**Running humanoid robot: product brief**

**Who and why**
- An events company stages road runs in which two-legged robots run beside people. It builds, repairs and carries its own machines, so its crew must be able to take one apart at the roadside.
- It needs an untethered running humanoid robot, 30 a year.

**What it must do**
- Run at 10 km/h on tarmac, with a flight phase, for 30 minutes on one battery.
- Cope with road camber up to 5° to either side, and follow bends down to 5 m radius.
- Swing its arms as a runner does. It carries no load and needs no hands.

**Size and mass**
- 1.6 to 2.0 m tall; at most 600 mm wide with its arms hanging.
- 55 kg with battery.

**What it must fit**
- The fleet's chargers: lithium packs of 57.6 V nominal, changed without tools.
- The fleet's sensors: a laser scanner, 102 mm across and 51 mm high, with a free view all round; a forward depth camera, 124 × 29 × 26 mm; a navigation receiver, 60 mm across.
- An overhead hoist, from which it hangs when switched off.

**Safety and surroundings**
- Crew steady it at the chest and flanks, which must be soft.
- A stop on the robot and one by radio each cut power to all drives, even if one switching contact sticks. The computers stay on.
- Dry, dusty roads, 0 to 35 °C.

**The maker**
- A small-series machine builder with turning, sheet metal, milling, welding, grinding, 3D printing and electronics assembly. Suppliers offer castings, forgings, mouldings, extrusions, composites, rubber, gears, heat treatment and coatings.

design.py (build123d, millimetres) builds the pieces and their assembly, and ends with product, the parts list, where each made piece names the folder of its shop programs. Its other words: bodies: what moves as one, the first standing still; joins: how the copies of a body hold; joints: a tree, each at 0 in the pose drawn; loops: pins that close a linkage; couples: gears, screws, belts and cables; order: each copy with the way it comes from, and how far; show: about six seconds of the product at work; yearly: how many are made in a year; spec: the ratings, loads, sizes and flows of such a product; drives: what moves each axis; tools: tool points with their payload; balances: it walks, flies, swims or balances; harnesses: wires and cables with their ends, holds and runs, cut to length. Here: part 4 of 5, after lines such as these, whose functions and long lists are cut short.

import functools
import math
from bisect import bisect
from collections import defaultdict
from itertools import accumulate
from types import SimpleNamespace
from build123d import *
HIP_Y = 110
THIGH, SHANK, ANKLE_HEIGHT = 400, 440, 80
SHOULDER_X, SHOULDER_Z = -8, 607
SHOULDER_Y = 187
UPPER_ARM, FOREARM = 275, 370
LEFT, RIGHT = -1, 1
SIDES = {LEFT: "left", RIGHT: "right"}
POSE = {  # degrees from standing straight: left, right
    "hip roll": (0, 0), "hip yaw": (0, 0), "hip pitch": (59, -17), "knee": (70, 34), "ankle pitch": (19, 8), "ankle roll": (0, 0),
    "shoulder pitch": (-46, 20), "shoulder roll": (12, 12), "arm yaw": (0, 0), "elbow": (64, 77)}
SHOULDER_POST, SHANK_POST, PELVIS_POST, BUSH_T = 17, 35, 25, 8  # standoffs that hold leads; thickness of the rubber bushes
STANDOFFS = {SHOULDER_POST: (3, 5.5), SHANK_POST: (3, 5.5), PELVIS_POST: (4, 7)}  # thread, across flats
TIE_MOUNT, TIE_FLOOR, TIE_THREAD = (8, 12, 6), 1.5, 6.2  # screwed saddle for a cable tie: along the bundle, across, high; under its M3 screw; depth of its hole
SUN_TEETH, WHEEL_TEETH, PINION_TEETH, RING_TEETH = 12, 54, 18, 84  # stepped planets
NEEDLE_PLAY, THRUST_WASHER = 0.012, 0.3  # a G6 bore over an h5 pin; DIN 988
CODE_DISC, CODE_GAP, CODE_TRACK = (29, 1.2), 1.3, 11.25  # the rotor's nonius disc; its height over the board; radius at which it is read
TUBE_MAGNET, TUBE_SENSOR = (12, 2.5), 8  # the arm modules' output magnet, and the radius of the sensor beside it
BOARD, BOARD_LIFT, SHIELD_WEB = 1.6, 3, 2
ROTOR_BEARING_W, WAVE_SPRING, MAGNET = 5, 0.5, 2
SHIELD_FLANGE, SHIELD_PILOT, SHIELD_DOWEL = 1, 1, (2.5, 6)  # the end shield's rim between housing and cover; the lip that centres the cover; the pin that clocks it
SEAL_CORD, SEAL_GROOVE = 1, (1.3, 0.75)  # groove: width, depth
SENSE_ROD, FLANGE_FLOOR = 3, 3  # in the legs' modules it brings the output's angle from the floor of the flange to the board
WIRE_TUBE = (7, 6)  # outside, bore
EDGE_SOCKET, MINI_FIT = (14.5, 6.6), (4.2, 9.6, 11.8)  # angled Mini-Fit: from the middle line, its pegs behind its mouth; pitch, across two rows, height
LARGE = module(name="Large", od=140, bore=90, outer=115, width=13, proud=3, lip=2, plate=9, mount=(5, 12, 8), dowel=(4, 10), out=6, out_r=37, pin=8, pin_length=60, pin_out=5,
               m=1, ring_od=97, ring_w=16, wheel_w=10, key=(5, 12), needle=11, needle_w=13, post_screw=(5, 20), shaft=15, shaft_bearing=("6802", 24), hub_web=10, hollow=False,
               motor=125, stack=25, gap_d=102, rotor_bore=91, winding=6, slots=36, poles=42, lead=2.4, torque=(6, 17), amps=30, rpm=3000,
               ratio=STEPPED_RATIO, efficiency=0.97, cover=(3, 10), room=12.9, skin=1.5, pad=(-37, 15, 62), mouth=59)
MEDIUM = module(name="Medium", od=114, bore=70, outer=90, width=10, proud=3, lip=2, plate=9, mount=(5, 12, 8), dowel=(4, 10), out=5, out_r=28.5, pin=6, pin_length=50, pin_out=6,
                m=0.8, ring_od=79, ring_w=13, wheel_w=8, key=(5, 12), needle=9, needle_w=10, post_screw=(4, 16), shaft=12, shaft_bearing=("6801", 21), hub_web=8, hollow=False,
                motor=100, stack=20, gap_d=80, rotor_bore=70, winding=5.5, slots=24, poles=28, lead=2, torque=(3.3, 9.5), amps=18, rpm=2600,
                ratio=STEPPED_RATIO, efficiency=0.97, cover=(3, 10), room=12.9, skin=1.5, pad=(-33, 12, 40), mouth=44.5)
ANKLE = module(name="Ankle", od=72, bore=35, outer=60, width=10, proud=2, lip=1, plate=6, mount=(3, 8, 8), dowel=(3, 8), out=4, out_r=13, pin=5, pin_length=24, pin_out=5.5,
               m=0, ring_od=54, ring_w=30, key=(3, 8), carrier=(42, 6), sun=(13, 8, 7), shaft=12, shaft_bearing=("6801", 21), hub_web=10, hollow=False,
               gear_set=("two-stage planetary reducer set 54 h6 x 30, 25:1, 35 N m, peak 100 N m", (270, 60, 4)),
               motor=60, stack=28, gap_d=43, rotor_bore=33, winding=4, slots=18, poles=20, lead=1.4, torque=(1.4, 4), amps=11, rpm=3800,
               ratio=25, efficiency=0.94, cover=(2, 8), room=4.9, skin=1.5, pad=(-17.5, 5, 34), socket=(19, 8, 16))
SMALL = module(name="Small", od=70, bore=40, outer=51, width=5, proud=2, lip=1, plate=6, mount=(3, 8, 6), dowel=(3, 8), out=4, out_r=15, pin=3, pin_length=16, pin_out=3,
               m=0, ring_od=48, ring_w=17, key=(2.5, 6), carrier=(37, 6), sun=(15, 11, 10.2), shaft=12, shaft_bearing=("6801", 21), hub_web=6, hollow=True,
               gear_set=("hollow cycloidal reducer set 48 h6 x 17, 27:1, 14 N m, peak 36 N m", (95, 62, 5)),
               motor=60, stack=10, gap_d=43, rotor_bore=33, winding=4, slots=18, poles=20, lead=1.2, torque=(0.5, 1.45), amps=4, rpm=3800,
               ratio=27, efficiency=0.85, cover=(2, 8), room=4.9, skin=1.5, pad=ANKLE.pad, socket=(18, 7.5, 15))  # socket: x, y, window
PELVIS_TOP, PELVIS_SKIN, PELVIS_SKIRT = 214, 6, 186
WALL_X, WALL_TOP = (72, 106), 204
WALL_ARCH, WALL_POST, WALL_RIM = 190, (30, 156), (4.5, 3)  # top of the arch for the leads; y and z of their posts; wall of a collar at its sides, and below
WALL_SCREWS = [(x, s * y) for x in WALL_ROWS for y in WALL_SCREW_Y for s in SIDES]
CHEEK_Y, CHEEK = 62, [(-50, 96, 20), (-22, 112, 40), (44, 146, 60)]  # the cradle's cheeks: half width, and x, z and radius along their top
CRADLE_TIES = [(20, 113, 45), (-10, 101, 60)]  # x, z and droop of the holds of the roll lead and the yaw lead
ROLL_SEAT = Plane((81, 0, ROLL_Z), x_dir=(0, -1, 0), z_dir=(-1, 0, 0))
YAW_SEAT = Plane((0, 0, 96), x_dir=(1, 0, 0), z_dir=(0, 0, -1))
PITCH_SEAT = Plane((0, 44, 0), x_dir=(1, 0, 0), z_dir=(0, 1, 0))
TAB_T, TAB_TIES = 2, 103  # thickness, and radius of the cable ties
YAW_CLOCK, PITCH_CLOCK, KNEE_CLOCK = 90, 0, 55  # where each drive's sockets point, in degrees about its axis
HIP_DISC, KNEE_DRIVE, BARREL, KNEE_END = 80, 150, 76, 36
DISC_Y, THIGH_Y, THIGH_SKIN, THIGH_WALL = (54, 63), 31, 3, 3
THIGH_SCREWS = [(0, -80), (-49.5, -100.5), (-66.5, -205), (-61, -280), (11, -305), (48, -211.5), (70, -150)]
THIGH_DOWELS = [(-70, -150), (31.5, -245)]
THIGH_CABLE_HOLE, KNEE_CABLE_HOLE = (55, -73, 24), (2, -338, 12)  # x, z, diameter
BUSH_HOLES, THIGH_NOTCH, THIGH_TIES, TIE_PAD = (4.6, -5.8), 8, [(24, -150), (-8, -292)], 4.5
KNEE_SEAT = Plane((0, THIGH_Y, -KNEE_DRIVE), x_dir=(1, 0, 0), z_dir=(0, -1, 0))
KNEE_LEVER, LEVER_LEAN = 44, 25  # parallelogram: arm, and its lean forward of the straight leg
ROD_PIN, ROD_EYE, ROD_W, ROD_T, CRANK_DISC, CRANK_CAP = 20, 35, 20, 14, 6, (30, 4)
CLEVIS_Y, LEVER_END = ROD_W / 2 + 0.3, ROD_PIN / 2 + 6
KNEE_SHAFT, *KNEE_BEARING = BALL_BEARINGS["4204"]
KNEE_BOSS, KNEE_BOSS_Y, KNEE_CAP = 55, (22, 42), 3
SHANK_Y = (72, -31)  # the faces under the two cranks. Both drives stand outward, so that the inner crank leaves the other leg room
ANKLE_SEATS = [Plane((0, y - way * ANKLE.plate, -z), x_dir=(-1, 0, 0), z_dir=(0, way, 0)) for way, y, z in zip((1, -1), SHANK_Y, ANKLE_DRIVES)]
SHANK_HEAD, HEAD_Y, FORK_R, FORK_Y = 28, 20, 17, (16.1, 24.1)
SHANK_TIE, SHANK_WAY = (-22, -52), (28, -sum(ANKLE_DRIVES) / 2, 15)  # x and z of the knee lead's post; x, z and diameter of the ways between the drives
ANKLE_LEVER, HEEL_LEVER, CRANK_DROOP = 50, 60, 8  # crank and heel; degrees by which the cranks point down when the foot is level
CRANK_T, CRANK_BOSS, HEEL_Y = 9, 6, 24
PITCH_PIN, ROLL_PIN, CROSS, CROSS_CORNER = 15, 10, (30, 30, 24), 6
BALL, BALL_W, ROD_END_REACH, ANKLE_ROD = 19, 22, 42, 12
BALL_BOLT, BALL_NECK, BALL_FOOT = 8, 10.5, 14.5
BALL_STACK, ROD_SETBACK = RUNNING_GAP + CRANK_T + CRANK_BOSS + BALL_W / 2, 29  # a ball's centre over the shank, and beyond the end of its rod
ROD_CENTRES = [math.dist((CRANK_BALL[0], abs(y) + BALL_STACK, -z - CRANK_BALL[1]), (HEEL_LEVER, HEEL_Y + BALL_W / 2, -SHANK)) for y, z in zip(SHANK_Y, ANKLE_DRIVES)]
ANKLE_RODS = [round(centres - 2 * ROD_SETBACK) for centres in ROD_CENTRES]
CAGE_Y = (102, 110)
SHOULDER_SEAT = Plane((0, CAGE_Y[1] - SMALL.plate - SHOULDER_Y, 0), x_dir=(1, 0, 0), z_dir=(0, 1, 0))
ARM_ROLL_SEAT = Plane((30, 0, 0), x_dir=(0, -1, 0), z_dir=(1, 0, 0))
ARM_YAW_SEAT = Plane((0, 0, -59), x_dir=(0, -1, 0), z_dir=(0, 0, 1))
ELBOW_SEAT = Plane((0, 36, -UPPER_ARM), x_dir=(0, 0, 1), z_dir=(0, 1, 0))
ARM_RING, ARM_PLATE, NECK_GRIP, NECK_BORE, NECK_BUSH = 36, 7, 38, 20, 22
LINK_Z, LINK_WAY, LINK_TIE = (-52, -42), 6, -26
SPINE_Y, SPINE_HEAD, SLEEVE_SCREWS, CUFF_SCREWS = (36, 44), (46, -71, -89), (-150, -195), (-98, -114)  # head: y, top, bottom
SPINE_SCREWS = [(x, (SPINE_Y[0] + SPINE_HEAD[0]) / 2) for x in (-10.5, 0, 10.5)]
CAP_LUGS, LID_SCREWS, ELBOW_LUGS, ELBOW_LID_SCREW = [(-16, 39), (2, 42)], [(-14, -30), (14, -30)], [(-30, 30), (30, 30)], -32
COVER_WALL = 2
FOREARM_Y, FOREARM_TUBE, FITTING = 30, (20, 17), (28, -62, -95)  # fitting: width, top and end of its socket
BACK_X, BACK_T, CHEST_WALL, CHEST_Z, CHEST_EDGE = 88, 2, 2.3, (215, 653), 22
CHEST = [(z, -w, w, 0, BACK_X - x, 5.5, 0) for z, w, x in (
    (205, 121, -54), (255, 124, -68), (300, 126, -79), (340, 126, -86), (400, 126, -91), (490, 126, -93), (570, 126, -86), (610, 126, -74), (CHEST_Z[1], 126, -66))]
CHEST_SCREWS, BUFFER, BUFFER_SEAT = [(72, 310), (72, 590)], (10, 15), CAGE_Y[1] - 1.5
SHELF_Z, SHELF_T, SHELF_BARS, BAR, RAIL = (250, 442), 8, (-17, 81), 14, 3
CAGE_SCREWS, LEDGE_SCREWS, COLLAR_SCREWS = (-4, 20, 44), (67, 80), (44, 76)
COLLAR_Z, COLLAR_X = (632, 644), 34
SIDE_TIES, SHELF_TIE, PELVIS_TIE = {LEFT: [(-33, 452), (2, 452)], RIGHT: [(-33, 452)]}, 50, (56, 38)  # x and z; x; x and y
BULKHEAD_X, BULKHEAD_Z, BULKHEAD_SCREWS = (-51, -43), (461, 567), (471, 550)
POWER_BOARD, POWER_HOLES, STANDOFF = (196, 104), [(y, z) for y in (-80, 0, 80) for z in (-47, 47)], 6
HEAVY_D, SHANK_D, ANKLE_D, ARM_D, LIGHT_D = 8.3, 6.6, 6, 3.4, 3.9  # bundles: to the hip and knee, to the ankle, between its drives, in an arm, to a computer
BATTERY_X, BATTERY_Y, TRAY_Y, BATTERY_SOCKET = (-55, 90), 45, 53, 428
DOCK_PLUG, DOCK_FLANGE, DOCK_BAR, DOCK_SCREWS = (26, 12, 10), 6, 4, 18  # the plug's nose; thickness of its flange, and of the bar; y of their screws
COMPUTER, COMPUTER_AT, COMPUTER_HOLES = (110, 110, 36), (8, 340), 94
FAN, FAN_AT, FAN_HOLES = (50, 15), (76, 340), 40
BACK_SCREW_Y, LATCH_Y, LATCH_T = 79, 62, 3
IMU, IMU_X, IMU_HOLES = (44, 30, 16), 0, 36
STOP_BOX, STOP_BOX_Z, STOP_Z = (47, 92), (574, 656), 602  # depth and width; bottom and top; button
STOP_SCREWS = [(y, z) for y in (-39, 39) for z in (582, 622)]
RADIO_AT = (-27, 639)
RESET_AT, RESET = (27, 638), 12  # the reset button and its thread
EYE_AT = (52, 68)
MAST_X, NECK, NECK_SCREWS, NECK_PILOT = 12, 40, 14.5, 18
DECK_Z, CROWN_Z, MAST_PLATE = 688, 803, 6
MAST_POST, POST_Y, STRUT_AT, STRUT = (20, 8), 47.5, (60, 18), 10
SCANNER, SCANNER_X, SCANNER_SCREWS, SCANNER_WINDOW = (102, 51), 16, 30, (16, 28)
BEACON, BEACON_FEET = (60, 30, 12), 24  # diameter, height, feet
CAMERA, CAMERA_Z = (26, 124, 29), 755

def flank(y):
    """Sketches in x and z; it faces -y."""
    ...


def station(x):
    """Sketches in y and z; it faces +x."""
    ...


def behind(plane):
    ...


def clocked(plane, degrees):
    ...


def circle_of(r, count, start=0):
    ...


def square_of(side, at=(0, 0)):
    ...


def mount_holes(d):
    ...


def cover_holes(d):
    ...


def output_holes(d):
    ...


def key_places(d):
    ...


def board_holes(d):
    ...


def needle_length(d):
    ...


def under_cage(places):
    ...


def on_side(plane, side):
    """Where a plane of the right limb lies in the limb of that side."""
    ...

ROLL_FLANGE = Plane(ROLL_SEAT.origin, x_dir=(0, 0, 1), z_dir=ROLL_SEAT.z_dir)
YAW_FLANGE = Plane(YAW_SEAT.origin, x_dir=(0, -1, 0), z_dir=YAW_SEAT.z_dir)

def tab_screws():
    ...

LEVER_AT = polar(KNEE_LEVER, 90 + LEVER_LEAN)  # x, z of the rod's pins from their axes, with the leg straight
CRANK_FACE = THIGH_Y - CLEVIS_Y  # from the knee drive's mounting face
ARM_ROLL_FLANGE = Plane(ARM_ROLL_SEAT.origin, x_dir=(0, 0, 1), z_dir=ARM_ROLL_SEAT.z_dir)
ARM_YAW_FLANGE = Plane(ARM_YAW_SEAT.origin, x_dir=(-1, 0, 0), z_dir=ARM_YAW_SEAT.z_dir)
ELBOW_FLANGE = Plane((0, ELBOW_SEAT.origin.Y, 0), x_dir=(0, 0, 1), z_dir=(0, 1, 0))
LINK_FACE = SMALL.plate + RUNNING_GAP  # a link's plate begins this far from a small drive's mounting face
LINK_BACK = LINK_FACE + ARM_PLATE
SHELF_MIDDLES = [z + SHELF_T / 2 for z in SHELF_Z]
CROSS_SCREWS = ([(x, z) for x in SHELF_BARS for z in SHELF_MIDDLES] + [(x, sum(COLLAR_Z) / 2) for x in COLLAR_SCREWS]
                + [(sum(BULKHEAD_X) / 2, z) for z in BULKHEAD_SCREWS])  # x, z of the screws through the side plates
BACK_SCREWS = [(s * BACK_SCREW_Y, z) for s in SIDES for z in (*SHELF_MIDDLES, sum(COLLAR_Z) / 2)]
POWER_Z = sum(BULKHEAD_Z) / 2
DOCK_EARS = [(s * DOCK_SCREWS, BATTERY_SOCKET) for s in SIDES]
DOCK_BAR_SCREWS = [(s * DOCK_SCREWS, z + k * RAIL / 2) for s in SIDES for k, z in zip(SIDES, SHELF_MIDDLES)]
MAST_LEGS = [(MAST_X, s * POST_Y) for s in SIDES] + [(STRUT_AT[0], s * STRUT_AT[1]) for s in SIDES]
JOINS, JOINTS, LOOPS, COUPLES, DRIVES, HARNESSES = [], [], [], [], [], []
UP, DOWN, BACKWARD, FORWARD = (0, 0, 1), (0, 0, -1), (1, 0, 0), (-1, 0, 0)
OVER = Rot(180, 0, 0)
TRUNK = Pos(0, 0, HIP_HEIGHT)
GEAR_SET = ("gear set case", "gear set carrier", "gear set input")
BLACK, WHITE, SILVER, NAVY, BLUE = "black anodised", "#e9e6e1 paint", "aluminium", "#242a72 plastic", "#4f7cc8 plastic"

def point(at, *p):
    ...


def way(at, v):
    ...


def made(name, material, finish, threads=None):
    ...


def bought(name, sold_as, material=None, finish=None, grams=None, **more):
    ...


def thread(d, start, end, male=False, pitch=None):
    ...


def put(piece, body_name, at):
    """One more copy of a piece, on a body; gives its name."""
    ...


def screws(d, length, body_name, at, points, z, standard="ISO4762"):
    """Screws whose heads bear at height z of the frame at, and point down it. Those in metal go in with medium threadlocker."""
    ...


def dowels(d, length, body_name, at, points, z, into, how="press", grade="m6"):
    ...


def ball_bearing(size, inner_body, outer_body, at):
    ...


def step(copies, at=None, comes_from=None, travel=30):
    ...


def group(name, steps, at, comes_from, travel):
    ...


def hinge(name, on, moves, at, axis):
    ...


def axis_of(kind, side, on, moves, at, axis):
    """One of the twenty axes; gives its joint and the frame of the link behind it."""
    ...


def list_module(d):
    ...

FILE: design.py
def drive(d, name, joint, at, flange_at, flipped=False, kind=None, spared=()):
    """Builds a module at a joint: its case in the frame at and its output in flange_at. The case is on the joint's first body, unless flipped.
    kind: of its board and gasket, if not the module's usual ones; spared: cover screws that go in later."""
    case, out = (joint["moves"], joint["on"]) if flipped else (joint["on"], joint["moves"])
    n, rotor = d.name, f"{name} rotor"
    heading = way(at.inverse() * flange_at, (1, 0, 0))
    angle = math.degrees(math.atan2(heading[1], heading[0]))
    spun = at * Rot(0, 0, d.ratio * angle + 180 / SUN_TEETH)
    sense = round(Vector(joint["axis"]).dot(Vector(way(at, UP)))) * (-1 if flipped else 1)
    hinge(rotor, case, rotor, at * Pos(0, 0, d.hub_top), UP)
    housing, outer, stator, windings, shield, cover = (put(f"{n} {piece}", case, at) for piece in ("housing", "roller outer", "stator", "windings", "end shield", "cover"))
    flange, inner = (put(f"{n} {piece}", out, flange_at) for piece in ("flange", "roller inner"))
    shaft, hub, magnets = (put(f"{n} {piece}", rotor, spun) for piece in ("rotor shaft", "rotor hub", "rotor"))
    encoder = put(f"Encoder ring {d.shaft}", rotor, spun * Pos(0, 0, d.board + CODE_GAP))
    front = ball_bearing(d.shaft_bearing[0], rotor, out if d.m else case, at * Pos(0, 0, d.front_bearing - ROTOR_BEARING_W))
    rear = ball_bearing(d.shaft_bearing[0], rotor, case, at * Pos(0, 0, d.rear_bearing - ROTOR_BEARING_W))
    spring = put(f"Wave spring {d.shaft_bearing[1]}", case, at * Pos(0, 0, d.shield - 1))
    seal = put(f"{n} O-ring", case, at * Pos(0, 0, d.shield - 0.9 - SEAL_GROOVE[0] / 2))
    board = put(f"{kind or n} driver board", case, at * Pos(0, 0, d.board) * OVER)
    pad = put(f"{n if d.m else SMALL.name} thermal pad", case, at * Pos(d.pad[0], 0, d.board - 0.5))
    pins = dowels(d.pin, d.pin_length, out, flange_at, circle_of(d.pin_r, 3), d.face + d.pin_out - d.pin_length, flange, grade="h5" if d.m else "m6")
    keys = dowels(*d.key, case, at, key_places(d), d.ring_top - d.key[1], housing, "glue")
    if d.hollow:
        core, tip = put("Wire tube", out, flange_at * Pos(0, 0, d.end)), put("Tube magnet", out, flange_at * Pos(0, 0, d.board - BOARD - 0.3 - TUBE_MAGNET[1]))
    else:
        core, tip = put(f"{n} sense rod", out, flange_at * Pos(0, 0, d.shield - 1)), put("Output magnet", out, flange_at * Pos(0, 0, d.shield - 1 - MAGNET))
    JOINS.extend([[outer, housing, "press"], [inner, flange, "press"], [core, flange, "glue"], [tip, core, "glue"], [pad, shield, "glue"], [stator, housing, "glue"], [hub, shaft, "press"], [magnets, hub, "glue"],
                  [encoder, shaft, "glue"], [front[0], shaft, "press"], [rear[0], shaft, "press"], [windings, shield, "glue"], [windings, board, "solder"]])  # the glue on the leads is silicone sealant
    output = group(f"{name} output", [step(flange), step([inner, outer], at, UP), step(pins, at, UP, 60), step(core, at, DOWN)], at, UP, 110)
    if d.m:
        ring, cage = put(f"{n} ring gear", case, at), put(f"{n} planet cage", out, flange_at)
        planets = []
        for k in range(3):
            planet, pin_at = f"{name} planet {k + 1}", flange_at * Rot(0, 0, 120 * k) * Pos(d.pin_r, 0, 0) * Rot(0, 0, -angle * RING_TEETH / PINION_TEETH)
            hinge(planet, out, planet, pin_at * Pos(0, 0, d.ring_floor), UP)
            needles = put(f"{n} needle cage", planet, pin_at * Pos(0, 0, (d.collar + d.cage_top - needle_length(d)) / 2))
            pinion, wheel = put(f"{n} planet pinion", planet, pin_at), put(f"{n} planet wheel", planet, pin_at)
            planets += group(planet, [step(pinion), step(wheel, at, DOWN), step(needles, at, DOWN, 40)], at, DOWN, 80)
            JOINS.append([wheel, pinion, "press"])
            COUPLES.append({"follows": planet, "drive": joint["name"], "ratio": -sense * RING_TEETH / PINION_TEETH, "between": [pinion, ring], "planet": True})
        COUPLES.append({"follows": rotor, "drive": joint["name"], "ratio": sense * d.ratio, "between": [shaft, wheel], "planet": True})
        upper, lower = (step([put(f"{n} thrust washer", out, flange_at * Pos(x, y, z)) for x, y in circle_of(d.pin_r, 3)], at, DOWN, 80) for z in (d.collar - THRUST_WASHER, d.cage_top))
        gasket = put(f"{kind or n} socket gasket", case, at * Plane((d.bay, 0, d.board - BOARD), x_dir=(0, 1, 0), z_dir=(-1, 0, 0)).location)
        wall, wiper = put(f"{n} gear wall", case, at), put(f"{n} gear seal", out, flange_at * Pos(0, 0, (d.cage_top + d.cage_floor) / 2))
        JOINS.extend([[ring, housing, "press"], *([key, ring, "glue"] for key in keys), [wall, housing, "glue"], [front[1], cage, "press"], [gasket, board, "glue"]])
        gearing = [*group(f"{name} ring", [step(ring), step(keys, at, UP)], at, UP, 40), *output, upper, *planets, lower, *group(f"{name} cage", [step(cage), step(wiper, at, DOWN, 15)], at, DOWN, 80),
                   step(screws(*d.post_screw, out, flange_at, circle_of(d.post_r, 3, 60), d.face - d.post_screw[0] - 2), at, UP), step(wall, at, DOWN, 60)]
        closing = [step(gasket, at, DOWN), step(cover, at, DOWN)]
    else:
        gear_set = [put(f"{n} {piece}", *place) for piece, place in zip(GEAR_SET, ((case, at), (out, flange_at), (rotor, spun * Pos(0, 0, d.ring_floor))))]
        lining = put("Tube bush", case, at * Pos(0, 0, d.end)) if d.hollow else put("Socket seal", case, at * Pos(d.socket[0], 0, d.roof))
        JOINS.extend([[gear_set[0], housing, "press"], *([key, gear_set[0], "glue"] for key in keys),
                      [gear_set[2], shaft, "glue"], [front[1], gear_set[0], "press"], [lining, cover, "press" if d.hollow else "glue"]])
        COUPLES.append({"follows": rotor, "drive": joint["name"], "ratio": sense * d.ratio * (-1 if d.hollow else 1), "between": [gear_set[2], gear_set[1]], "unit": True})
        gearing = [*group(f"{name} gear set", [step(gear_set), step(keys, at, UP)], at, UP, 50), step(put(f"{n} gear spacer", case, at), at, UP), *output]
        closing = group(f"{name} cover", [step(cover), step(lining, at, UP)], at, DOWN, 30)
    behind_at, over = at * OVER, lambda points: [(x, -y) for x, y in points]
    steps = [step(housing), *gearing, step(front, at, DOWN, 50), step([stator, windings], at, DOWN, 60),
             *group(f"{name} rotor", [step(shaft), step(hub, at, DOWN, 50), step(magnets, at, UP, 60), step(rear, at, DOWN)], at, DOWN, 70), step(spring, at, DOWN),
             step(dowels(*SHIELD_DOWEL, case, at, [(-d.cover_r, 0)], d.cover_seat - 1, housing), at, DOWN),
             *group(f"{name} shield", [step(shield), step(seal, at, UP, 15)], at, DOWN, 30), step(encoder, at, DOWN), step(pad, at, DOWN),
             *(step(copy, at, DOWN) for copy in ((board, tip) if d.hollow else (tip, board))),
             step(screws(2, 6, case, behind_at, over(board_holes(d)), BOARD - d.board), at, DOWN), *closing,
             step(screws(*d.cover, case, behind_at, over(p for p in cover_holes(d) if p not in spared), -d.heads), at, DOWN),
             step(dowels(*d.dowel, case, at, [(d.mount_r, 0)], -d.dowel[1] / 2, housing), at, UP)]
    return SimpleNamespace(d=d, name=name, at=at, flange_at=flange_at, case=case, out=out, steps=steps, motor=[windings, magnets], board=board, housing=housing, cover=cover)


def mount(unit, travel=120):
    """The steps that set a module into its seat from behind and screw it there."""
    d = unit.d
    return [*group(f"{unit.name} drive", unit.steps, unit.at, DOWN, travel), step(screws(*d.mount[:2], unit.case, unit.at, mount_holes(d), d.plate - d.mount[0] - 0.2), unit.at, UP)]


def flange_screws(unit, grip, length):
    return step(screws(unit.d.out, length, unit.out, unit.flange_at, output_holes(unit.d), unit.d.face + grip), unit.at, UP, length + 10)


def driven(joint, unit, motors=1, lever=1.0, **more):
    DRIVES.append({"joint": joint["name"], "by": unit.motor, "rated": round(unit.d.rated * motors * lever), "peak": round(unit.d.peak * motors * lever),
                   "speed": round(unit.d.rpm * 6 / unit.d.ratio / max(lever, 1)), "brake": False, **more})


def tie_mounts(body_name, frames):
    """Screwed saddles for cable ties, whose bundles run along x; gives their steps, and for each the hold of a bundle of some diameter."""
    saddles = [put("Tie mount", body_name, at) for at in frames]
    fixings = [screws(3, 6, body_name, at, [(0, 0)], TIE_FLOOR, "ISO7380")[0] for at in frames]
    hold = lambda saddle, at, bundle: {"tie": saddle, "at": point(at, 0, 0, TIE_MOUNT[2] + 0.2 + bundle / 2), "along": way(at, (1, 0, 0))}
    return [step(saddles, frames[0], UP, 10), step(fixings, frames[0], UP, 12)], [functools.partial(hold, saddle, at) for saddle, at in zip(saddles, frames)]


def tie_post(body_name, at, length):
    """A saddle on a standoff; gives the steps and the hold."""
    steps, (hold,) = tie_mounts(body_name, [at * Pos(0, 0, length)])
    return [step(put(f"Standoff {length}", body_name, at), at, UP, 12), *steps], hold


def split_bush(piece, body_name, at, into):
    """A rubber bush in a bore; gives its step and its hold."""
    bush = put(piece, body_name, at)
    JOINS.append([bush, into, "press"])
    return step(bush, at, UP, 40), {"by": bush, "at": point(at, 0, 0, BUSH_T / 2), "along": way(at, UP)}


def crank_angle(pivot, y, heel, centres):
    """Degrees by which a crank points down when its ball, at y in the frame pivot, lies centres from the heel's ball."""
    to = (pivot.inverse() * heel).position
    reach = math.hypot(to.X, to.Z)
    return math.degrees(math.atan2(-to.Z, to.X) - math.acos((ANKLE_LEVER ** 2 + reach ** 2 + (to.Y - y) ** 2 - centres ** 2) / (2 * ANKLE_LEVER * reach)))

def ankle_rod(name, length, crank_body, foot_body, top, bottom, outward):
    """A rod between the frames of its two balls; gives the steps that fit it from the side outward."""
    a, b = top.position, bottom.position
    along = (a - b).normalized()
    frame = Plane((a + b) / 2, x_dir=Vector(way(top, (0, 1, 0))).cross(along), z_dir=along).location
    rod, steps = put("Long ankle rod" if length == ANKLE_RODS[0] else "Short ankle rod", name, frame), []
    bolts = []
    for end, ball_at, body_name, standard in ((frame, top, crank_body, "ISO7380"), (frame * Rot(0, 180, 0), bottom, foot_body, "ISO4762")):
        eye, ball = put("Rod end", name, end * Pos(0, 0, (a - b).length / 2)), put("Rod end ball", body_name, ball_at)
        nut = put("Jam nut", name, end * Pos(0, 0, length / 2))
        steps += group(eye, [step([eye, ball]), step(nut, end, DOWN)], end, UP, 30)
        bolts += screws(BALL_BOLT, 35, body_name, ball_at * Rot(-90 * outward, 0, 0), [(0, 0)], BALL_W / 2, standard)
    JOINTS.append({"name": name, "type": "ball", "on": crank_body, "moves": name, "at": point(top, 0, 0, 0), "axis": way(top, (0, 1, 0))})
    LOOPS.append({"between": [name, foot_body], "type": "ball", "at": point(bottom, 0, 0, 0), "axis": way(bottom, (0, 1, 0))})
    return [*group(name, [step(rod), *steps], top, (0, outward, 0), 50), step(bolts, top, (0, outward, 0), 40)]


def leg(s):
    """Builds a leg from the pelvis outward; gives its drives and frames, and its steps."""
    side, Side, out, inward, Y = SIDES[s], SIDES[s].title(), (0, s, 0), (0, -s, 0), (0, 1, 0)
    cradle, bracket, thigh, crank, rod, shank, cross, foot = (f"{side} {link}" for link in ("hip cradle", "hip bracket", "thigh", "knee crank", "knee rod", "shank", "ankle cross", "foot"))
    hip_at = TRUNK * Pos(0, s * HIP_Y, 0)
    roll, rolled = axis_of("hip roll", s, "trunk", cradle, hip_at * Pos(ROLL_SEAT.origin), (s, 0, 0))
    cradle_at = rolled * Pos(-ROLL_SEAT.origin)
    yaw, yawed = axis_of("hip yaw", s, cradle, bracket, cradle_at * Pos(YAW_SEAT.origin), (0, 0, -s))
    bracket_at = yawed * Pos(-YAW_SEAT.origin)
    pitch, thigh_at = axis_of("hip pitch", s, bracket, thigh, bracket_at, Y)
    knee, shank_at = axis_of("knee", s, thigh, shank, thigh_at * Pos(0, 0, -THIGH), (0, -1, 0))
    ankle, cross_at = axis_of("ankle pitch", s, shank, cross, shank_at * Pos(0, 0, -SHANK), Y)
    tilt, foot_at = axis_of("ankle roll", s, cross, foot, cross_at, (s, 0, 0))
    bend = POSE["knee"][s == RIGHT]
    crank_at = thigh_at * Pos(0, 0, -KNEE_DRIVE) * Rot(0, -bend, 0)
    rod_at = crank_at * Pos(LEVER_AT[0], 0, LEVER_AT[1]) * Rot(0, bend, 0)
    cranking = hinge(crank, thigh, crank, crank_at, (0, -1, 0))
    hinge(rod, crank, rod, rod_at, Y)
    LOOPS.append({"between": [rod, shank], "at": point(shank_at, LEVER_AT[0], 0, LEVER_AT[1]), "axis": way(shank_at, Y)})
    across = Rot(-90 * s, 0, 0)  # turns +z outward

    rolling = drive(MEDIUM, roll["name"], roll, hip_at * on_side(ROLL_SEAT, s), cradle_at * ROLL_FLANGE.location)
    yawing = drive(MEDIUM, yaw["name"], yaw, cradle_at * on_side(clocked(YAW_SEAT, YAW_CLOCK), s), bracket_at * on_side(YAW_FLANGE, s))
    pitching = drive(LARGE, pitch["name"], pitch, bracket_at * on_side(clocked(PITCH_SEAT, PITCH_CLOCK), s), thigh_at * on_side(PITCH_SEAT, s), spared=tab_screws())
    crank_plane = Plane((0, THIGH_Y, 0), x_dir=(-LEVER_AT[0], 0, -LEVER_AT[1]), z_dir=KNEE_SEAT.z_dir)
    bending = drive(LARGE, knee["name"], cranking, thigh_at * on_side(clocked(KNEE_SEAT, KNEE_CLOCK), s), crank_at * on_side(crank_plane, s), kind="Knee")
    for joint, unit in ((roll, rolling), (yaw, yawing), (pitch, pitching), (knee, bending)):
        driven(joint, unit)

    # The foot in its shoe
    plate, sole, tread, upper = (put(piece, foot, foot_at) for piece in ("Foot", "Midsole", "Outsole", "Shoe upper"))
    JOINS.extend([[sole, plate, "glue"], [tread, sole, "glue"], [upper, sole, "glue"], [upper, plate, "glue"]])
    frame = put(f"{Side} shank", shank, shank_at)

    def bushes(bore, body_name, into, frames):
        copies = [put(f"Bush {bore}", body_name, at * Pos(0, 0, -FORK_Y[0])) for at in frames]
        JOINS.extend([copy, into, "press"] for copy in copies)
        clear = way(foot_at, (0, 0, 50)) if into == plate else way(shank_at, (0, 0, -50))
        return [{"put": [copy], "path": [way(at, (0, 0, 12)), clear]} for copy, at in zip(copies, frames)]

    shoe = [step(plate), *bushes(ROLL_PIN, foot, plate, [foot_at * Rot(0, a, 0) for a in (90, -90)]), step(sole, foot_at, DOWN), step(tread, foot_at, DOWN), step(upper, foot_at, UP, 90)]
    block, pitch_pin, roll_pin = put("Ankle cross", cross, cross_at), put("Pitch pin", cross, cross_at * across), put("Roll pin", cross, cross_at * Rot(0, 90, 0))
    clip = put("Circlip", cross, cross_at * Pos(FORK_Y[1] + 0.2, 0, 0) * Plane.YZ.location)
    lower_leg = [step(frame), *bushes(PITCH_PIN, shank, frame, [cross_at * Rot(a, 0, 0) for a in (90, -90)]), step(block, shank_at, DOWN, 50), step(pitch_pin, shank_at, out, 60),
                 *group(foot, shoe, foot_at, DOWN, 60), step(roll_pin, foot_at, FORWARD, 220), step(clip, foot_at, UP, 14)]
    ankle_units = []
    for seat, face, outward, place, length, centres in zip(ANKLE_SEATS, SHANK_Y, (s, -s), ("upper", "lower"), ANKLE_RODS, ROD_CENTRES):
        name = f"{side} {place} ankle crank"
        pivot, ball_y, bottom = shank_at * Pos(0, 0, seat.origin.Z), outward * (abs(face) + BALL_STACK), foot_at * Pos(HEEL_LEVER, outward * (HEEL_Y + BALL_W / 2), 0)
        lever_at = pivot * Rot(0, crank_angle(pivot, ball_y, bottom, centres), 0)
        unit = drive(ANKLE, f"{side} {place} ankle", hinge(name, shank, name, lever_at, Y), shank_at * on_side(seat, s), lever_at * Pos(0, 0, -seat.origin.Z) * on_side(seat, s))
        top = lever_at * Pos(ANKLE_LEVER, ball_y, 0)
        lower_leg += [*mount(unit), step(put("Ankle crank", name, unit.flange_at), unit.at, UP), flange_screws(unit, 7, 25)]
        ankle_units.append((unit, (f"{side} {place} ankle rod", length, name, foot, top, bottom, outward)))
    for unit, sizes in ankle_units:
        lower_leg += ankle_rod(*sizes)
    (first, _), (second, _) = ankle_units
    post, shank_tie = tie_post(shank, shank_at * Plane((SHANK_TIE[0], -s * HEAD_Y, SHANK_TIE[1]), x_dir=DOWN, z_dir=inward).location, SHANK_POST)
    lining, shank_grip = split_bush("Shank bush", shank, shank_at * Plane((-SHANK_WAY[0], s * (HEAD_Y - BUSH_T), SHANK_WAY[1]), x_dir=BACKWARD, z_dir=out).location, frame)
    lower_leg += [*post, lining]
    driven(ankle, first, 2, HEEL_LEVER / ANKLE_LEVER, **{"with": tilt["name"]})  # both drives pull the same way
    driven(tilt, second, 2, (HEEL_Y + BALL_W / 2) / ANKLE_LEVER, **{"with": ankle["name"]})  # they pull against each other

    # The knee's rod hangs in the shank's clevis, and its crank on the knee drive
    bar, arm = put("Knee rod", rod, rod_at), put("Knee crank", crank, bending.flange_at)
    needles = [put("Needle bearing", rod, rod_at * Pos(0, ROD_W / 2, z) * Plane.XZ.location) for z in (0, KNEE_DRIVE - THIGH)]
    pin_end = bending.flange_at * Pos(-KNEE_LEVER, 0, CRANK_FACE + 2 * CLEVIS_Y)
    JOINS.extend([needle, bar, "press"] for needle in needles)
    lower_leg += [*group(rod, [step(bar), step(needles, rod_at, out)], shank_at, UP, 60),
                  step(dowels(ROD_PIN, 2 * HEAD_Y, shank, shank_at * Plane.XZ.location, [LEVER_AT], -HEAD_Y, frame), shank_at, out, 50)]
    outer_half, inner_half = put(f"{Side} thigh frame", thigh, thigh_at), put(f"{Side} thigh cover", thigh, thigh_at)
    outer_bearing, inner_bearing = (ball_bearing("4204", shank, thigh, shank_at * across * turn * Pos(0, 0, KNEE_BOSS_Y[1] - KNEE_BEARING[1])) for turn in (Rot(0, 0, 0), OVER))
    JOINS.extend([[outer_bearing[1], outer_half, "press"], [inner_bearing[1], inner_half, "press"]])
    medial = thigh_at * on_side(Plane.XZ, s)
    on_medial = lambda points: [(x, s * z) for x, z in points]
    mounts, ties = tie_mounts(thigh, [thigh_at * Plane((x, s * (TIE_PAD - THIGH_Y), z), x_dir=(-0.2, 0, -1), z_dir=out).location for x, z in THIGH_TIES])
    grommet = put("Grommet", thigh, thigh_at * Pos(KNEE_CABLE_HOLE[0], -s * THIGH_Y, KNEE_CABLE_HOLE[1]) * across)
    bush_at = thigh_at * Plane((THIGH_CABLE_HOLE[0], s * (DISC_Y[0] + 0.5), THIGH_CABLE_HOLE[1]), x_dir=-clocked(KNEE_SEAT, KNEE_CLOCK).y_dir, z_dir=out).location
    bush = put("Cable bush", thigh, bush_at)
    JOINS.append([bush, outer_half, "press"])
    cap_at = shank_at * across * OVER * Pos(0, 0, KNEE_BOSS_Y[1])

    tab = put("Relief tab", bracket, pitching.at * Pos(0, 0, LARGE.end - TAB_T))
    pitching.steps += [step([put("Tab spacer", bracket, pitching.at * Pos(x, y, LARGE.end)) for x, y in tab_screws()], pitching.at, DOWN, 20), step(tab, pitching.at, DOWN, 15),
                       step(screws(3, 25, bracket, pitching.at * OVER, tab_screws(), TAB_T - LARGE.end), pitching.at, DOWN)]
    above = math.copysign(EDGE_SOCKET[0], way(pitching.at, Y)[2])
    tab_ties = [{"tie": tab, "at": point(pitching.at, TAB_TIES, y, LARGE.end + HEAVY_D / 2 + 0.2), "along": way(pitching.at, BACKWARD)} for y in (above, -above)]

    angle = put("Hip cradle", cradle, cradle_at)
    saddles, cradle_ties = tie_mounts(cradle, [cradle_at * Pos(x, -s * CHEEK_Y, z) * Rot(0, droop, 0) * Plane((0, 0, 0), x_dir=BACKWARD, z_dir=inward).location for x, z, droop in CRADLE_TIES])
    hip = [*group(cradle, [step(angle), *saddles], hip_at, FORWARD, 40), flange_screws(rolling, 11.5, 20), *mount(yawing)]
    steps = [step(put("Hip bracket", bracket, bracket_at * Rot(0, 0, 90 - 90 * s)), bracket_at, DOWN), flange_screws(yawing, 11.5, 20), *mount(pitching, 88)]
    limb = [*group(thigh, [step(outer_half), step(outer_bearing, thigh_at, out), step(dowels(4, 10, thigh, medial, on_medial(THIGH_DOWELS), -6, outer_half), thigh_at, inward),
                           *mount(bending), step(arm, thigh_at, inward), flange_screws(bending, CRANK_DISC, 16), *group(shank, lower_leg, thigh_at, inward, 100),
                           step(put("Crank cap", crank, pin_end), thigh_at, inward), step(screws(6, 16, crank, pin_end, [(0, 0)], CRANK_CAP[1], "ISO10642"), thigh_at, inward),
                           *group(f"{side} thigh cover", [step(inner_half), *mounts, step(grommet, thigh_at, inward, 10)], thigh_at, inward, 60), step(screws(4, 40, thigh, medial, on_medial(THIGH_SCREWS), THIGH_Y, "ISO7380"), thigh_at, inward, 50),
                           step(inner_bearing, thigh_at, inward), step(put("Knee shaft", shank, shank_at * across), thigh_at, out, 90),
                           step(put("Knee cap", shank, cap_at), thigh_at, inward), step(screws(8, 20, shank, cap_at, [(0, 0)], 5.5, "ISO10642"), thigh_at, inward)], thigh_at, out, 150),
            flange_screws(pitching, 6, 16), step(bush, thigh_at, out, 15)]
    return SimpleNamespace(side=s, units=[rolling, yawing, pitching, bending, first, second], roll=mount(rolling), hip=hip, bracket=steps, limb=limb,
                           hip_at=hip_at, thigh_at=thigh_at, shank_at=shank_at, foot_at=foot_at, bush=bush, bush_at=bush_at, grommet=grommet,
                           cradle_ties=cradle_ties, ties=ties, tab_ties=tab_ties, shank_tie=shank_tie, shank_grip=shank_grip)


def arm(s):
    """Builds an arm from the shoulder outward."""
    side, Side, out, inward, Y = SIDES[s], SIDES[s].title(), (0, s, 0), (0, -s, 0), (0, 1, 0)
    bracket, link, upper, forearm = (f"{side} {name}" for name in ("shoulder bracket", "shoulder link", "upper arm", "forearm"))
    shoulder_at = TRUNK * Pos(SHOULDER_X, s * SHOULDER_Y, SHOULDER_Z)
    pitch, bracket_at = axis_of("shoulder pitch", s, "trunk", bracket, shoulder_at, Y)
    roll, link_at = axis_of("shoulder roll", s, bracket, link, bracket_at, (s, 0, 0))
    yaw, upper_at = axis_of("arm yaw", s, link, upper, link_at, (0, 0, -s))
    elbow, forearm_at = axis_of("elbow", s, upper, forearm, upper_at * Pos(0, 0, -UPPER_ARM), Y)
    about = Rot(0, 0, 90 - 90 * s)  # the left arm takes the right arm's pieces, turned about
    spine_at, fitting_at = upper_at * about, forearm_at * about
    pitching = drive(SMALL, pitch["name"], pitch, shoulder_at * on_side(SHOULDER_SEAT, s), bracket_at * on_side(SHOULDER_SEAT, s))
    rolling = drive(SMALL, roll["name"], roll, bracket_at * on_side(ARM_ROLL_SEAT, s), link_at * ARM_ROLL_FLANGE.location)
    yawing = drive(SMALL, yaw["name"], yaw, spine_at * ARM_YAW_SEAT.location, link_at * ARM_YAW_FLANGE.location, flipped=True)
    bending = drive(SMALL, elbow["name"], elbow, spine_at * ELBOW_SEAT.location, fitting_at * ELBOW_FLANGE.location)
    for joint, unit in ((pitch, pitching), (roll, rolling), (yaw, yawing), (elbow, bending)):
        driven(joint, unit)

    tube_at, lid_at = fitting_at * Pos(0, FOREARM_Y, 0), bending.flange_at * Pos(0, 0, LINK_FACE)
    fitting = put("Forearm fitting", forearm, fitting_at)
    tube, sleeve, strap, fist = (put(piece, forearm, tube_at) for piece in ("Forearm tube", "Forearm sleeve", "Forearm strap", "Fist"))
    JOINS.extend([[tube, fitting, "glue"], [sleeve, tube, "glue"], [fist, tube, "glue"], [strap, sleeve, "glue"]])
    lateral = spine_at * behind(flank(SPINE_Y[1])).location
    cover_screws = lambda heights: step(screws(3, 8, upper, lateral, [(0, -z) for z in heights], COVER_WALL, "ISO7380"), upper_at, out)
    angle = put("Shoulder link", link, link_at)
    mounts, (tie,) = tie_mounts(link, [link_at * Plane((ARM_ROLL_SEAT.origin.X + LINK_BACK, 0, LINK_TIE), x_dir=DOWN, z_dir=BACKWARD).location])
    upper_arm = [step(put("Upper arm", upper, spine_at)), *mount(bending),
                 {"put": [put("Arm sleeve", upper, spine_at)], "path": [way(spine_at, (0, 3, 0)), way(spine_at, (0, 0, 180))]}, cover_screws(SLEEVE_SCREWS),
                 {"put": [put("Arm cuff", upper, spine_at)], "path": [way(spine_at, (0, 3, 0)), way(spine_at, (0, 0, 90))]}, cover_screws(CUFF_SCREWS),
                 *group(f"{side} arm ring", [step(put("Arm ring", upper, spine_at)), *mount(yawing)], upper_at, UP, 100),
                 step(screws(5, 25, upper, spine_at, SPINE_SCREWS, ARM_YAW_SEAT.origin.Z + SMALL.plate - 5), upper_at, UP, 40),
                 step(put("Elbow cup", upper, spine_at), upper_at, inward, 100),
                 step(screws(2.9, 9.5, upper, bending.at, [(z, x) for x, z in ELBOW_LUGS], SMALL.plate / 2, "TAPPING"), upper_at, out),
                 step(angle, link_at, UP), flange_screws(yawing, 5, 12), *mounts]
    lid = link_at * station(ARM_ROLL_SEAT.origin.X + LINK_BACK).location
    lugs = bracket_at * station(ARM_ROLL_SEAT.origin.X).location
    cap = put(f"{Side} shoulder cap", bracket, bracket_at)
    neck = put(f"{Side} shoulder bracket", bracket, bracket_at)
    lining, grip = split_bush("Shoulder bush", bracket, pitching.flange_at * Pos(0, 0, SMALL.face + NECK_BUSH), neck)
    steps = [step(neck, bracket_at, out, 50), flange_screws(pitching, NECK_GRIP, 45), lining, *mount(rolling),
             *group(upper, upper_arm, link_at, BACKWARD, 120), flange_screws(rolling, 5, 12),
             step(cap, bracket_at, FORWARD, 110), step(screws(2.9, 9.5, bracket, lugs, [(s * y, z) for y, z in CAP_LUGS], SMALL.plate / 2, "TAPPING"), bracket_at, BACKWARD),
             step(put("Shoulder lid", link, link_at), link_at, BACKWARD), step(screws(3, 8, link, lid, LID_SCREWS, COVER_WALL, "ISO7380"), link_at, BACKWARD),
             *group(forearm, [step(fitting), step(tube, forearm_at, DOWN, 40), step(sleeve, forearm_at, DOWN, 290), step(strap, forearm_at, DOWN, 220), step(fist, forearm_at, DOWN, 70)], forearm_at, out, 70),
             flange_screws(bending, 5, 12), step(put("Elbow lid", forearm, lid_at), forearm_at, out),
             step(screws(3, 8, forearm, lid_at, [(ELBOW_LID_SCREW, k * 7) for k in SIDES], ARM_PLATE + COVER_WALL, "ISO7380"), forearm_at, out)]
    return SimpleNamespace(side=s, units=[pitching, rolling, yawing, bending], steps=steps, shoulder_at=shoulder_at, bracket_at=bracket_at, link_at=link_at, upper_at=upper_at,
                           tie=tie, grip=grip, hung="@" + upper, joined=f"@{side} arm ring", tool={"on": fist, "at": point(tube_at, 0, 0, -FOREARM), "payload_kg": 0})


def mast():
    T, flipped = "trunk", lambda points: [(x, -y) for x, y in points]
    on, deck_top, middle = lambda piece, *p: put(piece, T, TRUNK * Pos(*p)), DECK_Z + MAST_PLATE, TRUNK * Pos(MAST_X, 0, 0)
    scanner, camera, beacon = on("Scanner", SCANNER_X, 0, CROWN_Z + MAST_PLATE), on("Depth camera", MAST_X - MAST_POST[0] / 2, 0, CAMERA_Z), on("Beacon receiver", MAST_X, 0, deck_top)
    posts = [on("Mast post" if k < 2 else "Mast strut", *at, deck_top) for k, at in enumerate(MAST_LEGS)]
    head = [step(on("Mast crown", SCANNER_X, 0, CROWN_Z)), step(posts, TRUNK, DOWN), step(screws(4, 16, T, TRUNK, MAST_LEGS, CROWN_Z + MAST_PLATE, "ISO10642"), TRUNK, UP),
            step([scanner, on("Scanner window", SCANNER_X, 0, CROWN_Z + MAST_PLATE)], TRUNK, UP),
            step(screws(4, 12, T, TRUNK * Pos(SCANNER_X, 0, 0) * OVER, circle_of(SCANNER_SCREWS, 3), -CROWN_Z), TRUNK, DOWN),
            step(camera, TRUNK, FORWARD), step(screws(4, 25, T, TRUNK * Plane.YZ.location, [(s * POST_Y, CAMERA_Z) for s in SIDES], MAST_X + MAST_POST[0] / 2), TRUNK, BACKWARD, 40)]
    steps = [step(on("Mast deck", 0, 0, DECK_Z)), step(on("Neck", MAST_X, 0, COLLAR_Z[1]), TRUNK, DOWN), step(screws(4, 16, T, middle, circle_of(NECK_SCREWS, 4, 45), deck_top), TRUNK, UP),
             step(beacon, TRUNK, UP), step(screws(3, 8, T, middle, circle_of(BEACON_FEET, 2, 90), deck_top + 3), TRUNK, UP, 60),
             *group("mast head", head, TRUNK, UP, 80), step(screws(4, 16, T, TRUNK * OVER, flipped(MAST_LEGS), -DECK_Z), TRUNK, DOWN)]
    fitted = [*group("mast", steps, TRUNK, UP, 60), step(screws(4, 20, T, middle * OVER, circle_of(NECK_SCREWS, 4, 45), -COLLAR_Z[0]), TRUNK, DOWN)]
    return SimpleNamespace(steps=fitted, scanner=scanner, camera=camera, beacon=beacon, struts=posts[2:])


def trunk(legs, arms, head):
    """The cage and all that it holds; gives the order of the whole robot."""
    T, rear = "trunk", TRUNK * Plane.YZ.location
    on = lambda piece, at=Pos(0, 0, 0): put(piece, T, TRUNK * at)
    lower, upper = on("Shelf", Pos(0, 0, SHELF_Z[0])), on("Shelf", Pos(0, 0, SHELF_Z[1] + SHELF_T) * OVER)
    board_at = TRUNK * Pos(BULKHEAD_X[1] + STANDOFF, 0, POWER_Z) * Plane.YZ.location
    board, collar = put("Power board", T, board_at), on("Collar plate")
    spacers = [put("Spacer", T, board_at * Pos(*p, -STANDOFF)) for p in POWER_HOLES]
    power = [step(on("Bulkhead")), step(spacers, TRUNK, BACKWARD), step(board, TRUNK, BACKWARD), step(screws(3, 14, T, board_at, POWER_HOLES, BOARD), TRUNK, BACKWARD)]
    sides, computers, plates, cross, side_ties, chest_screws, eyes = {}, {}, {}, {}, {}, [], []
    for limb in arms:
        s = limb.side
        outside, seen = TRUNK * on_side(behind(Plane.XZ), s), lambda points, s=s: [(x, -s * z) for x, z in points]
        computer_at = TRUNK * Plane((COMPUTER_AT[0], s * CAGE_Y[0], COMPUTER_AT[1]), x_dir=(s, 0, 0), z_dir=(0, -s, 0)).location
        computers[s], plates[s] = put("Gait computer" if s == LEFT else "Perception computer", T, computer_at), on(f"{SIDES[s].title()} side plate")
        buffers = [put("Rubber buffer", T, outside * Pos(*p, BUFFER_SEAT)) for p in seen(CHEST_SCREWS)]
        mounts, side_ties[s] = tie_mounts(T, [TRUNK * Plane((x, s * CAGE_Y[0], z), x_dir=DOWN, z_dir=(0, -s, 0)).location for x, z in SIDE_TIES[s]])
        sides[s] = [step(plates[s]), *mounts, *mount(limb.units[0]), step(computers[s], TRUNK, (0, -s, 0)),
                    step(screws(4, 16, T, outside, seen(square_of(COMPUTER_HOLES, COMPUTER_AT)), CAGE_Y[1], "ISO7380"), outside, UP), step(buffers, outside, UP)]
        cross[s] = step(screws(4, 16, T, outside, seen(CROSS_SCREWS), CAGE_Y[1], "ISO7380"), outside, UP)
        chest_screws += [step([put("Rubber washer", T, outside * Pos(*p, CHEST[-1][2] - 0.6)) for p in seen(CHEST_SCREWS)], outside, UP),
                         step(screws(4, 10, T, outside, seen(CHEST_SCREWS), CHEST[-1][2] + 0.9, "ISO7380"), outside, UP)]
        eyes.append(on("Eye bolt", Pos(EYE_AT[0], s * EYE_AT[1], COLLAR_Z[1])))
    imu, pelvis, dock = on("Inertial unit", Pos(IMU_X, 0, PELVIS_TOP)), on("Pelvis plate"), on("Battery dock")
    mounts, ties = tie_mounts(T, [TRUNK * Pos(PELVIS_TIE[0], s * PELVIS_TIE[1], PELVIS_TOP) for s in SIDES])
    shelf_mounts = {s: tie_mounts(T, [TRUNK * Plane((SHELF_TIE, s * TRAY_Y, SHELF_MIDDLES[1]), x_dir=DOWN, z_dir=(0, s, 0)).location]) for s in SIDES}
    collar_post, collar_tie = tie_post(T, TRUNK * Plane((SHOULDER_X, 0, COLLAR_Z[0]), x_dir=(0, 1, 0), z_dir=DOWN).location, SHOULDER_POST)
    dock_at = rear * Pos(0, 0, BATTERY_X[0] - RAIL - DOCK_BAR)
    docking = [step(put("Dock bar", T, dock_at)), step(dock, TRUNK, FORWARD), step(screws(3, 10, T, dock_at, DOCK_EARS, DOCK_BAR, "ISO7380"), TRUNK, BACKWARD)]
    cage = [*sides[LEFT], step(lower, TRUNK, (0, 1, 0), 100), *group("upper shelf", [step(upper), *shelf_mounts[LEFT][0], *shelf_mounts[RIGHT][0]], TRUNK, (0, 1, 0), 100),
            *group("collar", [step(collar), *collar_post], TRUNK, (0, 1, 0), 100), *group("power board", power, TRUNK, FORWARD, 60), cross[LEFT],
            *group("right side", sides[RIGHT], TRUNK, (0, 1, 0), 100), cross[RIGHT],
            *group("pelvis plate", [step(pelvis), *mounts, step(imu, TRUNK, UP), step(screws(3, 8, T, TRUNK, [(IMU_X + s * IMU_HOLES / 2, 0) for s in SIDES], PELVIS_TOP + 3), TRUNK, UP)], TRUNK, DOWN, 40),
            step(screws(5, 16, T, TRUNK * OVER, under_cage(CAGE_SCREWS), PELVIS_SKIN - PELVIS_TOP), TRUNK, DOWN, 50),
            step(screws(5, 20, T, TRUNK * OVER, under_cage(LEDGE_SCREWS), -WALL_TOP, "ISO10642"), TRUNK, DOWN, 50), *group("dock", docking, TRUNK, FORWARD, 30),
            step(screws(3, 10, T, dock_at * OVER, [(y, -z) for y, z in DOCK_BAR_SCREWS], 0, "ISO7380"), TRUNK, FORWARD)]

    wall_x = BACK_X + BACK_T + STOP_BOX[0]
    button_at, radio_at = rear * Pos(0, STOP_Z, wall_x), rear * Pos(*RADIO_AT, wall_x - 3)
    back, box, chest = put("Back cover", T, rear * Pos(0, 0, BACK_X)), on("Stop box"), on("Chest cover")
    button, radio = put("Stop button", T, button_at), put("Radio stop", T, radio_at)
    reset_at = rear * Pos(*RESET_AT, wall_x)
    reset = put("Reset button", T, reset_at)
    fans = {s: put("Fan", T, rear * Pos(s * FAN_AT[0], FAN_AT[1], BACK_X) * OVER) for s in SIDES}
    fan_holes = [p for s in SIDES for p in square_of(FAN_HOLES, (s * FAN_AT[0], FAN_AT[1]))]
    stop = [step(box), step([button, put("Stop button head", T, button_at)], rear, UP, 60), step(put("Stop button nut", T, button_at * Pos(0, 0, -9)), rear, DOWN, 60),
            step(radio, rear, DOWN, 60), step(put("Aerial", T, radio_at), rear, UP), step(reset, rear, UP), step(put("Reset button nut", T, reset_at * Pos(0, 0, -6)), rear, DOWN, 60)]
    door = [step(back), step(list(fans.values()), rear, DOWN), step(screws(4, 25, T, rear, fan_holes, BACK_X + BACK_T, "ISO7380"), rear, UP, 40),
            step([put("Fan nut", T, rear * Pos(*p, BACK_X - FAN[1] - 3.2)) for p in fan_holes], rear, DOWN), *group("stop box", stop, rear, UP, 30),
            step(screws(2.9, 9.5, T, rear * OVER, [(y, -z) for y, z in STOP_SCREWS], -BACK_X, "TAPPING"), rear, DOWN)]
    battery, bumpers = on("Battery"), [on(f"{place} bumper") for place in ("Chest", "Left flank", "Right flank")]
    pads = [on(f"{place} pad") for place in ("Left waist", "Right waist", "Chest")]
    JOINS.extend([foam, chest, "glue"] for foam in bumpers + pads)
    latch_at = rear * Pos(0, SHELF_MIDDLES[1], BACK_X + BACK_T)
    wall = on("Pelvis wall")
    posts = {s: put(f"Standoff {PELVIS_POST}", T, rear * Pos(s * WALL_POST[0], WALL_POST[1], WALL_X[1])) for s in SIDES}
    order = [step(wall), step(list(posts.values()), rear, UP), *(s for limb in legs for s in limb.roll + limb.hip + limb.bracket),
             *group("cage", cage, TRUNK, UP, 80), step(screws(6, 20, T, TRUNK, WALL_SCREWS, PELVIS_TOP, "ISO10642"), TRUNK, UP, 25), *(s for limb in legs for s in limb.limb),
             step(chest, TRUNK, FORWARD, 220), *chest_screws, step(eyes, TRUNK, UP, 40), *head.steps, *(s for limb in arms for s in limb.steps),
             *group("back cover", door, rear, UP, 80), step(screws(4, 10, T, rear, BACK_SCREWS, BACK_X + BACK_T, "ISO7380"), rear, UP),
             step(battery, rear, UP, 170), step(put("Battery latch", T, latch_at), rear, UP), step([put("Thumb screw", T, latch_at * Pos(s * LATCH_Y, 0, LATCH_T)) for s in SIDES], rear, UP),
             *(step(pad, TRUNK, (0, s, 0)) for pad, s in zip(pads, SIDES)), *(step(bumper, TRUNK, (-1, 0.1 * s, 0), 300) for bumper, s in zip(bumpers[1:], SIDES)),
             step(pads[2], TRUNK, FORWARD, 220), step(bumpers[0], TRUNK, FORWARD, 80)]
    return SimpleNamespace(order=order, board=board, computers=computers, imu=imu, battery=battery, fans=fans, button=button, radio=radio,
                           chest=chest, dock=dock, ties=dict(zip(SIDES, ties)), side_ties=side_ties, shelf_ties={s: shelf_mounts[s][1][0] for s in SIDES},
                           back=back, reset=reset, posts=posts, collar_tie=collar_tie(ARM_D))


for size in (LARGE, MEDIUM, ANKLE, SMALL):
    list_module(size)
for name in ("Pelvis plate", "Pelvis wall", "Hip cradle", "Hip bracket", "Knee rod", "Knee cap", "Ankle crank", "Foot", "Ankle cross"):
    made(name, "aluminium 7075-T6", BLACK)
for name in ("Shoulder link", "Arm ring", "Upper arm", "Forearm fitting"):
    made(name, "aluminium 7075-T6", SILVER)
for name in ("Shelf", "Collar plate", "Bulkhead", "Mast post"):
    made(name, "aluminium 6061-T6", SILVER)
for name in ("Neck", "Mast deck", "Mast strut", "Mast crown"):
    made(name, "aluminium 6061-T6", BLACK)
for name in ("Long ankle rod", "Short ankle rod"):
    made(name, "aluminium 7075-T6", "grey anodised")
for name in ("Shoulder lid", "Arm cuff", "Elbow cup", "Elbow lid"):
    made(name, "PA12", "#e9e6e1 plastic")
for name, finish in (("Arm sleeve", NAVY), ("Forearm sleeve", NAVY), ("Fist", "black plastic"), ("Shoe upper", "black plastic"), ("Stop box", "black plastic")):
    made(name, "PA12", finish)
for name in ("Left", "Right"):
    for piece in ("thigh frame", "thigh cover", "shank"):
        made(f"{name} {piece}", "aluminium 7075-T6", WHITE)
    made(f"{name} shoulder bracket", "aluminium 7075-T6", BLACK)
    made(f"{name} side plate", "aluminium 6061-T6", SILVER)
    made(f"{name} shoulder cap", "PA12", "#e9e6e1 plastic")
    made(f"{name} flank bumper", "foam", BLUE)
    made(f"{name} waist pad", "foam", BLUE)
made("Chest bumper", "foam", BLUE)
made("Chest pad", "foam", BLUE)
made("Power board", "FR4", "green plastic")
made("Knee driver board", "FR4", "green plastic")
made("Knee socket gasket", "foam", "black rubber")
made("Chest cover", "ASA", "#e9e6e1 plastic")
made("Back cover", "aluminium 5052-H32", WHITE)
made("Battery latch", "aluminium 5052-H32", WHITE)
made("Relief tab", "aluminium 5052-H32", BLACK)
made("Dock bar", "aluminium 5052-H32", SILVER)
made("Midsole", "foam", "black rubber")
made("Outsole", "rubber NR", "black rubber")
for name in ("Cable bush", "Shank bush", "Shoulder bush", "Socket seal"):
    made(name, "rubber EPDM", "black rubber")
made("Knee crank", "case-hardening steel 16MnCr5", "blackened steel")
made("Crank cap", "stainless steel 303", "steel")
made("Knee shaft", "alloy steel 42CrMo4", "blackened steel")
for name in ("Pitch pin", "Roll pin"):
    made(name, "stainless steel 420", "ground steel")
for name, grams in (("inner", 50), ("outer", 90)):
    bought(f"Bearing 4204 {name}", "sealed double-row ball bearing 4204-2RS, 20 x 47 x 18, static rating 12.5 kN", "bearing steel", "ground steel", grams)
ROD_END = "high-misalignment rod end M8, male, right-hand, bore 8, ball with wide feet, 14 kN"
bought("Rod end", ROD_END, "zinc steel", "blackened steel", 25, threads=[thread(8, (0, 0, -ROD_END_REACH), (0, 0, -17), male=True)])
bought("Rod end ball", ROD_END, "bearing steel", "chrome", 24)
bought("Jam nut", "ISO4035 M8")
bought("Fan nut", "ISO4032 M4")
bought("Output magnet", f"diametric disc magnet {SENSE_ROD} x {MAGNET}, N42SH", "neodymium", "nickel", 0.1)
bought("Tube magnet", f"diametric ring magnet {TUBE_MAGNET[0]} x {WIRE_TUBE[0]} x {TUBE_MAGNET[1]}, N42SH", "neodymium", "nickel", 1)
bought("Tube bush", "flanged plastic plain bush 7 x 8 x 2, flange 12", "bearing-grade PA6", "grey plastic", 0.1)
bought("Tab spacer", "aluminium spacer 3.2 x 5 x 14", "aluminium", BLACK, 0.4)
bought("Needle bearing", "full-complement drawn cup needle bearing HN2020, 20 x 26 x 20, static rating 40 kN", "case-hardened sheet steel", "bright steel", 29)
for size, grams in ((ROLL_PIN, 3.3), (PITCH_PIN, 4.8)):
    bought(f"Bush {size}", f"flanged composite bush {size} x {size + 2} x 9, flange {size + 8}", "mild steel strip with sintered bronze and PTFE lining", "bronze", grams)
bought("Circlip", "shaft circlip DIN 471 10 x 1, groove 9.6 x 1.1", "spring steel", "blackened steel", 0.4, flexible=True)
bought("Grommet", "open rubber grommet for a 12 hole in a 3 wall, bore 8, 16 outside", "rubber EPDM", "black rubber", 0.7)
bought("Tie mount", "screw-on cable tie mount 12 x 8, for M3", "PA6", "black plastic", 0.4)
for size, (d, flats) in STANDOFFS.items():
    bought(f"Standoff {size}", f"hexagon standoff M{d} x {size}, male and female, {flats} across flats", "steel", "blackened steel", round(0.0068 * flats ** 2 * size, 1),
           threads=[thread(d, (0, 0, -2 * d), (0, 0, 0), male=True), thread(d, (0, 0, size - 2 * d), (0, 0, size))])
bought("Forearm tube", "carbon fibre tube 20 x 17 x 270", "carbon fibre laminate", "black plastic", 37)

bought("Forearm strap", "elastic webbing band 32 wide", "fabric", "#e9e6e1 plastic", 5)
bought("Spacer", "aluminium spacer 3.2 x 6 x 6", "aluminium", SILVER, 0.3)
bought("Rubber buffer", "rubber buffer 10 x 15, M4 stud and M4 thread", "rubber NR", "black rubber", 3,
       threads=[thread(4, (0, 0, -6), (0, 0, 0), male=True), thread(4, (0, 0, BUFFER[1] - 8), (0, 0, BUFFER[1]))])
bought("Rubber washer", "rubber washer 4.2 x 10 x 1.5", "rubber EPDM", "white rubber", 0.1)
bought("Eye bolt", "eye bolt DIN580 M10, 230 kg, steel C15E, zinc-plated", "forged steel C15E", "blackened steel", 93, threads=[thread(10, (0, 0, -17), (0, 0, 0), male=True)])
bought("Thumb screw", "knurled thumb screw DIN 464 M4 x 12, with locking patch", "steel", "blackened steel", 9, threads=[thread(4, (0, 0, -12), (0, 0, 0), male=True)])
bought("Battery", "lithium-ion battery pack 16S3P 21700, 57.6 V 15 Ah 864 Wh, 60 A, peak 130 A, with BMS protection, thermistor and on-off button", "lithium cells in an aluminium case", "#e9e6e1 paint", 4300)
for name, sold_as in (("Gait computer", "fanless x86 computer 12 V 28 W with four CAN ports"), ("Perception computer", "fanless GPU computer 24 V 36 W with PoE port")):
    bought(name, sold_as, "aluminium", "dark grey paint", 480, threads=[thread(4, (*p, 0), (*p, 10)) for p in square_of(COMPUTER_HOLES)])
bought("Battery dock", "flanged blind-mate battery plug, two floating 6 mm contacts, 80 A 125 V, with M3 inserts and 8 mm2 leads", "PA6-GF30", "black plastic", 32,
       threads=[thread(3, (BATTERY_X[0] - RAIL - DOCK_BAR, *p), (BATTERY_X[0] - RAIL - DOCK_BAR - DOCK_FLANGE, *p)) for p in DOCK_EARS])
bought("Inertial unit", "inertial measurement unit, USB, 5 V 0.5 W", "aluminium", "orange paint", 30)
bought("Fan", "ball-bearing DC fan 50 mm, 15 deep, 12 V 1.5 W", "pbt, glass-filled", "black plastic", 31)
STOP = "mushroom emergency stop switch for a 22.3 hole, short body, latching, two normally closed contacts with positive opening, 24 V 3 A"
bought("Stop button", STOP, "pa6", "black plastic", 31, threads=[thread(22, (0, 0, -13), (0, 0, -0.5), male=True, pitch=1.5)])
bought("Stop button head", STOP, "pa6", "#6e1512 plastic", 14)
bought("Stop button nut", STOP, "pa6", "grey plastic", 4, threads=[thread(22, (0, 0, 0), (0, 0, 6), pitch=1.5)])
RESET_SWITCH = "momentary push button for a 12 hole, one changeover contact, 24 V 2 A, with 12 V ring light and leads"
bought("Reset button", RESET_SWITCH, "aluminium", BLACK, 6, threads=[thread(RESET, (0, 0, -12), (0, 0, -0.5), male=True, pitch=0.75)])
bought("Reset button nut", RESET_SWITCH, "aluminium", BLACK, 1, threads=[thread(RESET, (0, 0, 0), (0, 0, 3), pitch=0.75)])
bought("Radio stop", "radio stop receiver 12 V 0.5 W with two independent relay contacts", "ABS", "black plastic", 18, threads=[thread(6, (0, 0, 2), (0, 0, 10), male=True, pitch=0.75)])
bought("Aerial", "angled stub aerial", "ABS", "black plastic", 5, threads=[thread(6, (0, 0, 3), (0, 0, 10.5), pitch=0.75)])
LIDAR = "3D laser scanner 102 mm, PoE 10 W"
bought("Scanner", LIDAR, "aluminium", "#3a3636 paint", 430, threads=[thread(4, (*p, 0), (*p, 8)) for p in circle_of(SCANNER_SCREWS, 3)])
bought("Scanner window", LIDAR, "PC", "#b9b9b4 plastic", 20)
bought("Depth camera", "stereo depth camera 124 x 29 x 26, USB, 5 V 3 W", "aluminium", SILVER, 115, threads=[thread(4, (0, s * POST_Y, 0), (-7, s * POST_Y, 0)) for s in SIDES])
bought("Beacon receiver", "navigation receiver with aerial, USB, 5 V 1 W", "ABS", "black plastic", 70)

LEGS, ARMS, HEAD = [leg(s) for s in SIDES], [arm(s) for s in SIDES], mast()
ROBOT = trunk(LEGS, ARMS, HEAD)


# ================================================================ wiring
# Rails: 57.6 V from the pack, which its own button switches on, through a 60 A fuse: 3.5 kW without end. The drives' bus is fused with 40 A to each leg (four AWG16 a pole,
# on high-current contacts), which covers the 33 A of a large motor at its rated power; again with 25 A on the knee's board for the ankle's two drives, which take 20 A
# at theirs (two AWG16 a pole); and with 4 A to each arm (AWG22). The fuses pass three times their rating for a tenth of a second: 120 A for a large motor's
# peak of 93, and 75 A for the ankle's 55. The gait computer holds each lead's heating to its amps, and the sum of all peaks to the pack's 130 A.
# Three isolated converters give 12 V, 40 W each. One feeds the gait computer with the inertial unit on its USB, the radio stop and the contactors (35 W). Two in series give
# 24 V, 80 W to the perception computer, which feeds the scanner (PoE), the camera and the beacon receiver (USB; 53 W in all); the lower one also feeds the fans (3 W).
# Each motor and its thermistor are soldered to their module's driver board, which carries absolute encoders for rotor and output, and is varnished.
# Bus and CAN run from board to board down each limb; the last board's solder jumper ends the CAN line. The CAN pair's screens are joined through the boards, and grounded
# at the power board alone. The leg's screen ends at the upper ankle drive: that of the last lead is crimped in with a ground wire there.
# The stop has two channels, each through the button, the radio stop and the coil of its own DC contactor; either cuts all twenty drives. A switches plus and B minus,
# so that a short between them blows their fuse. A contactor that has dropped stays out until the reset button is pressed, which works, and lights,
# only when both have dropped. There are no brakes: on a stop each board shorts its motor's windings, and the robot sinks down.
# Above 72 V a chopper on the power board takes what the drives feed back.
LEG_PAIR, ARM_PAIR = ("2x0.14 screened twisted pair, 120 ohm, robot cable", 3), ("2x0.08 screened twisted pair, 120 ohm, robot cable", 2.2)
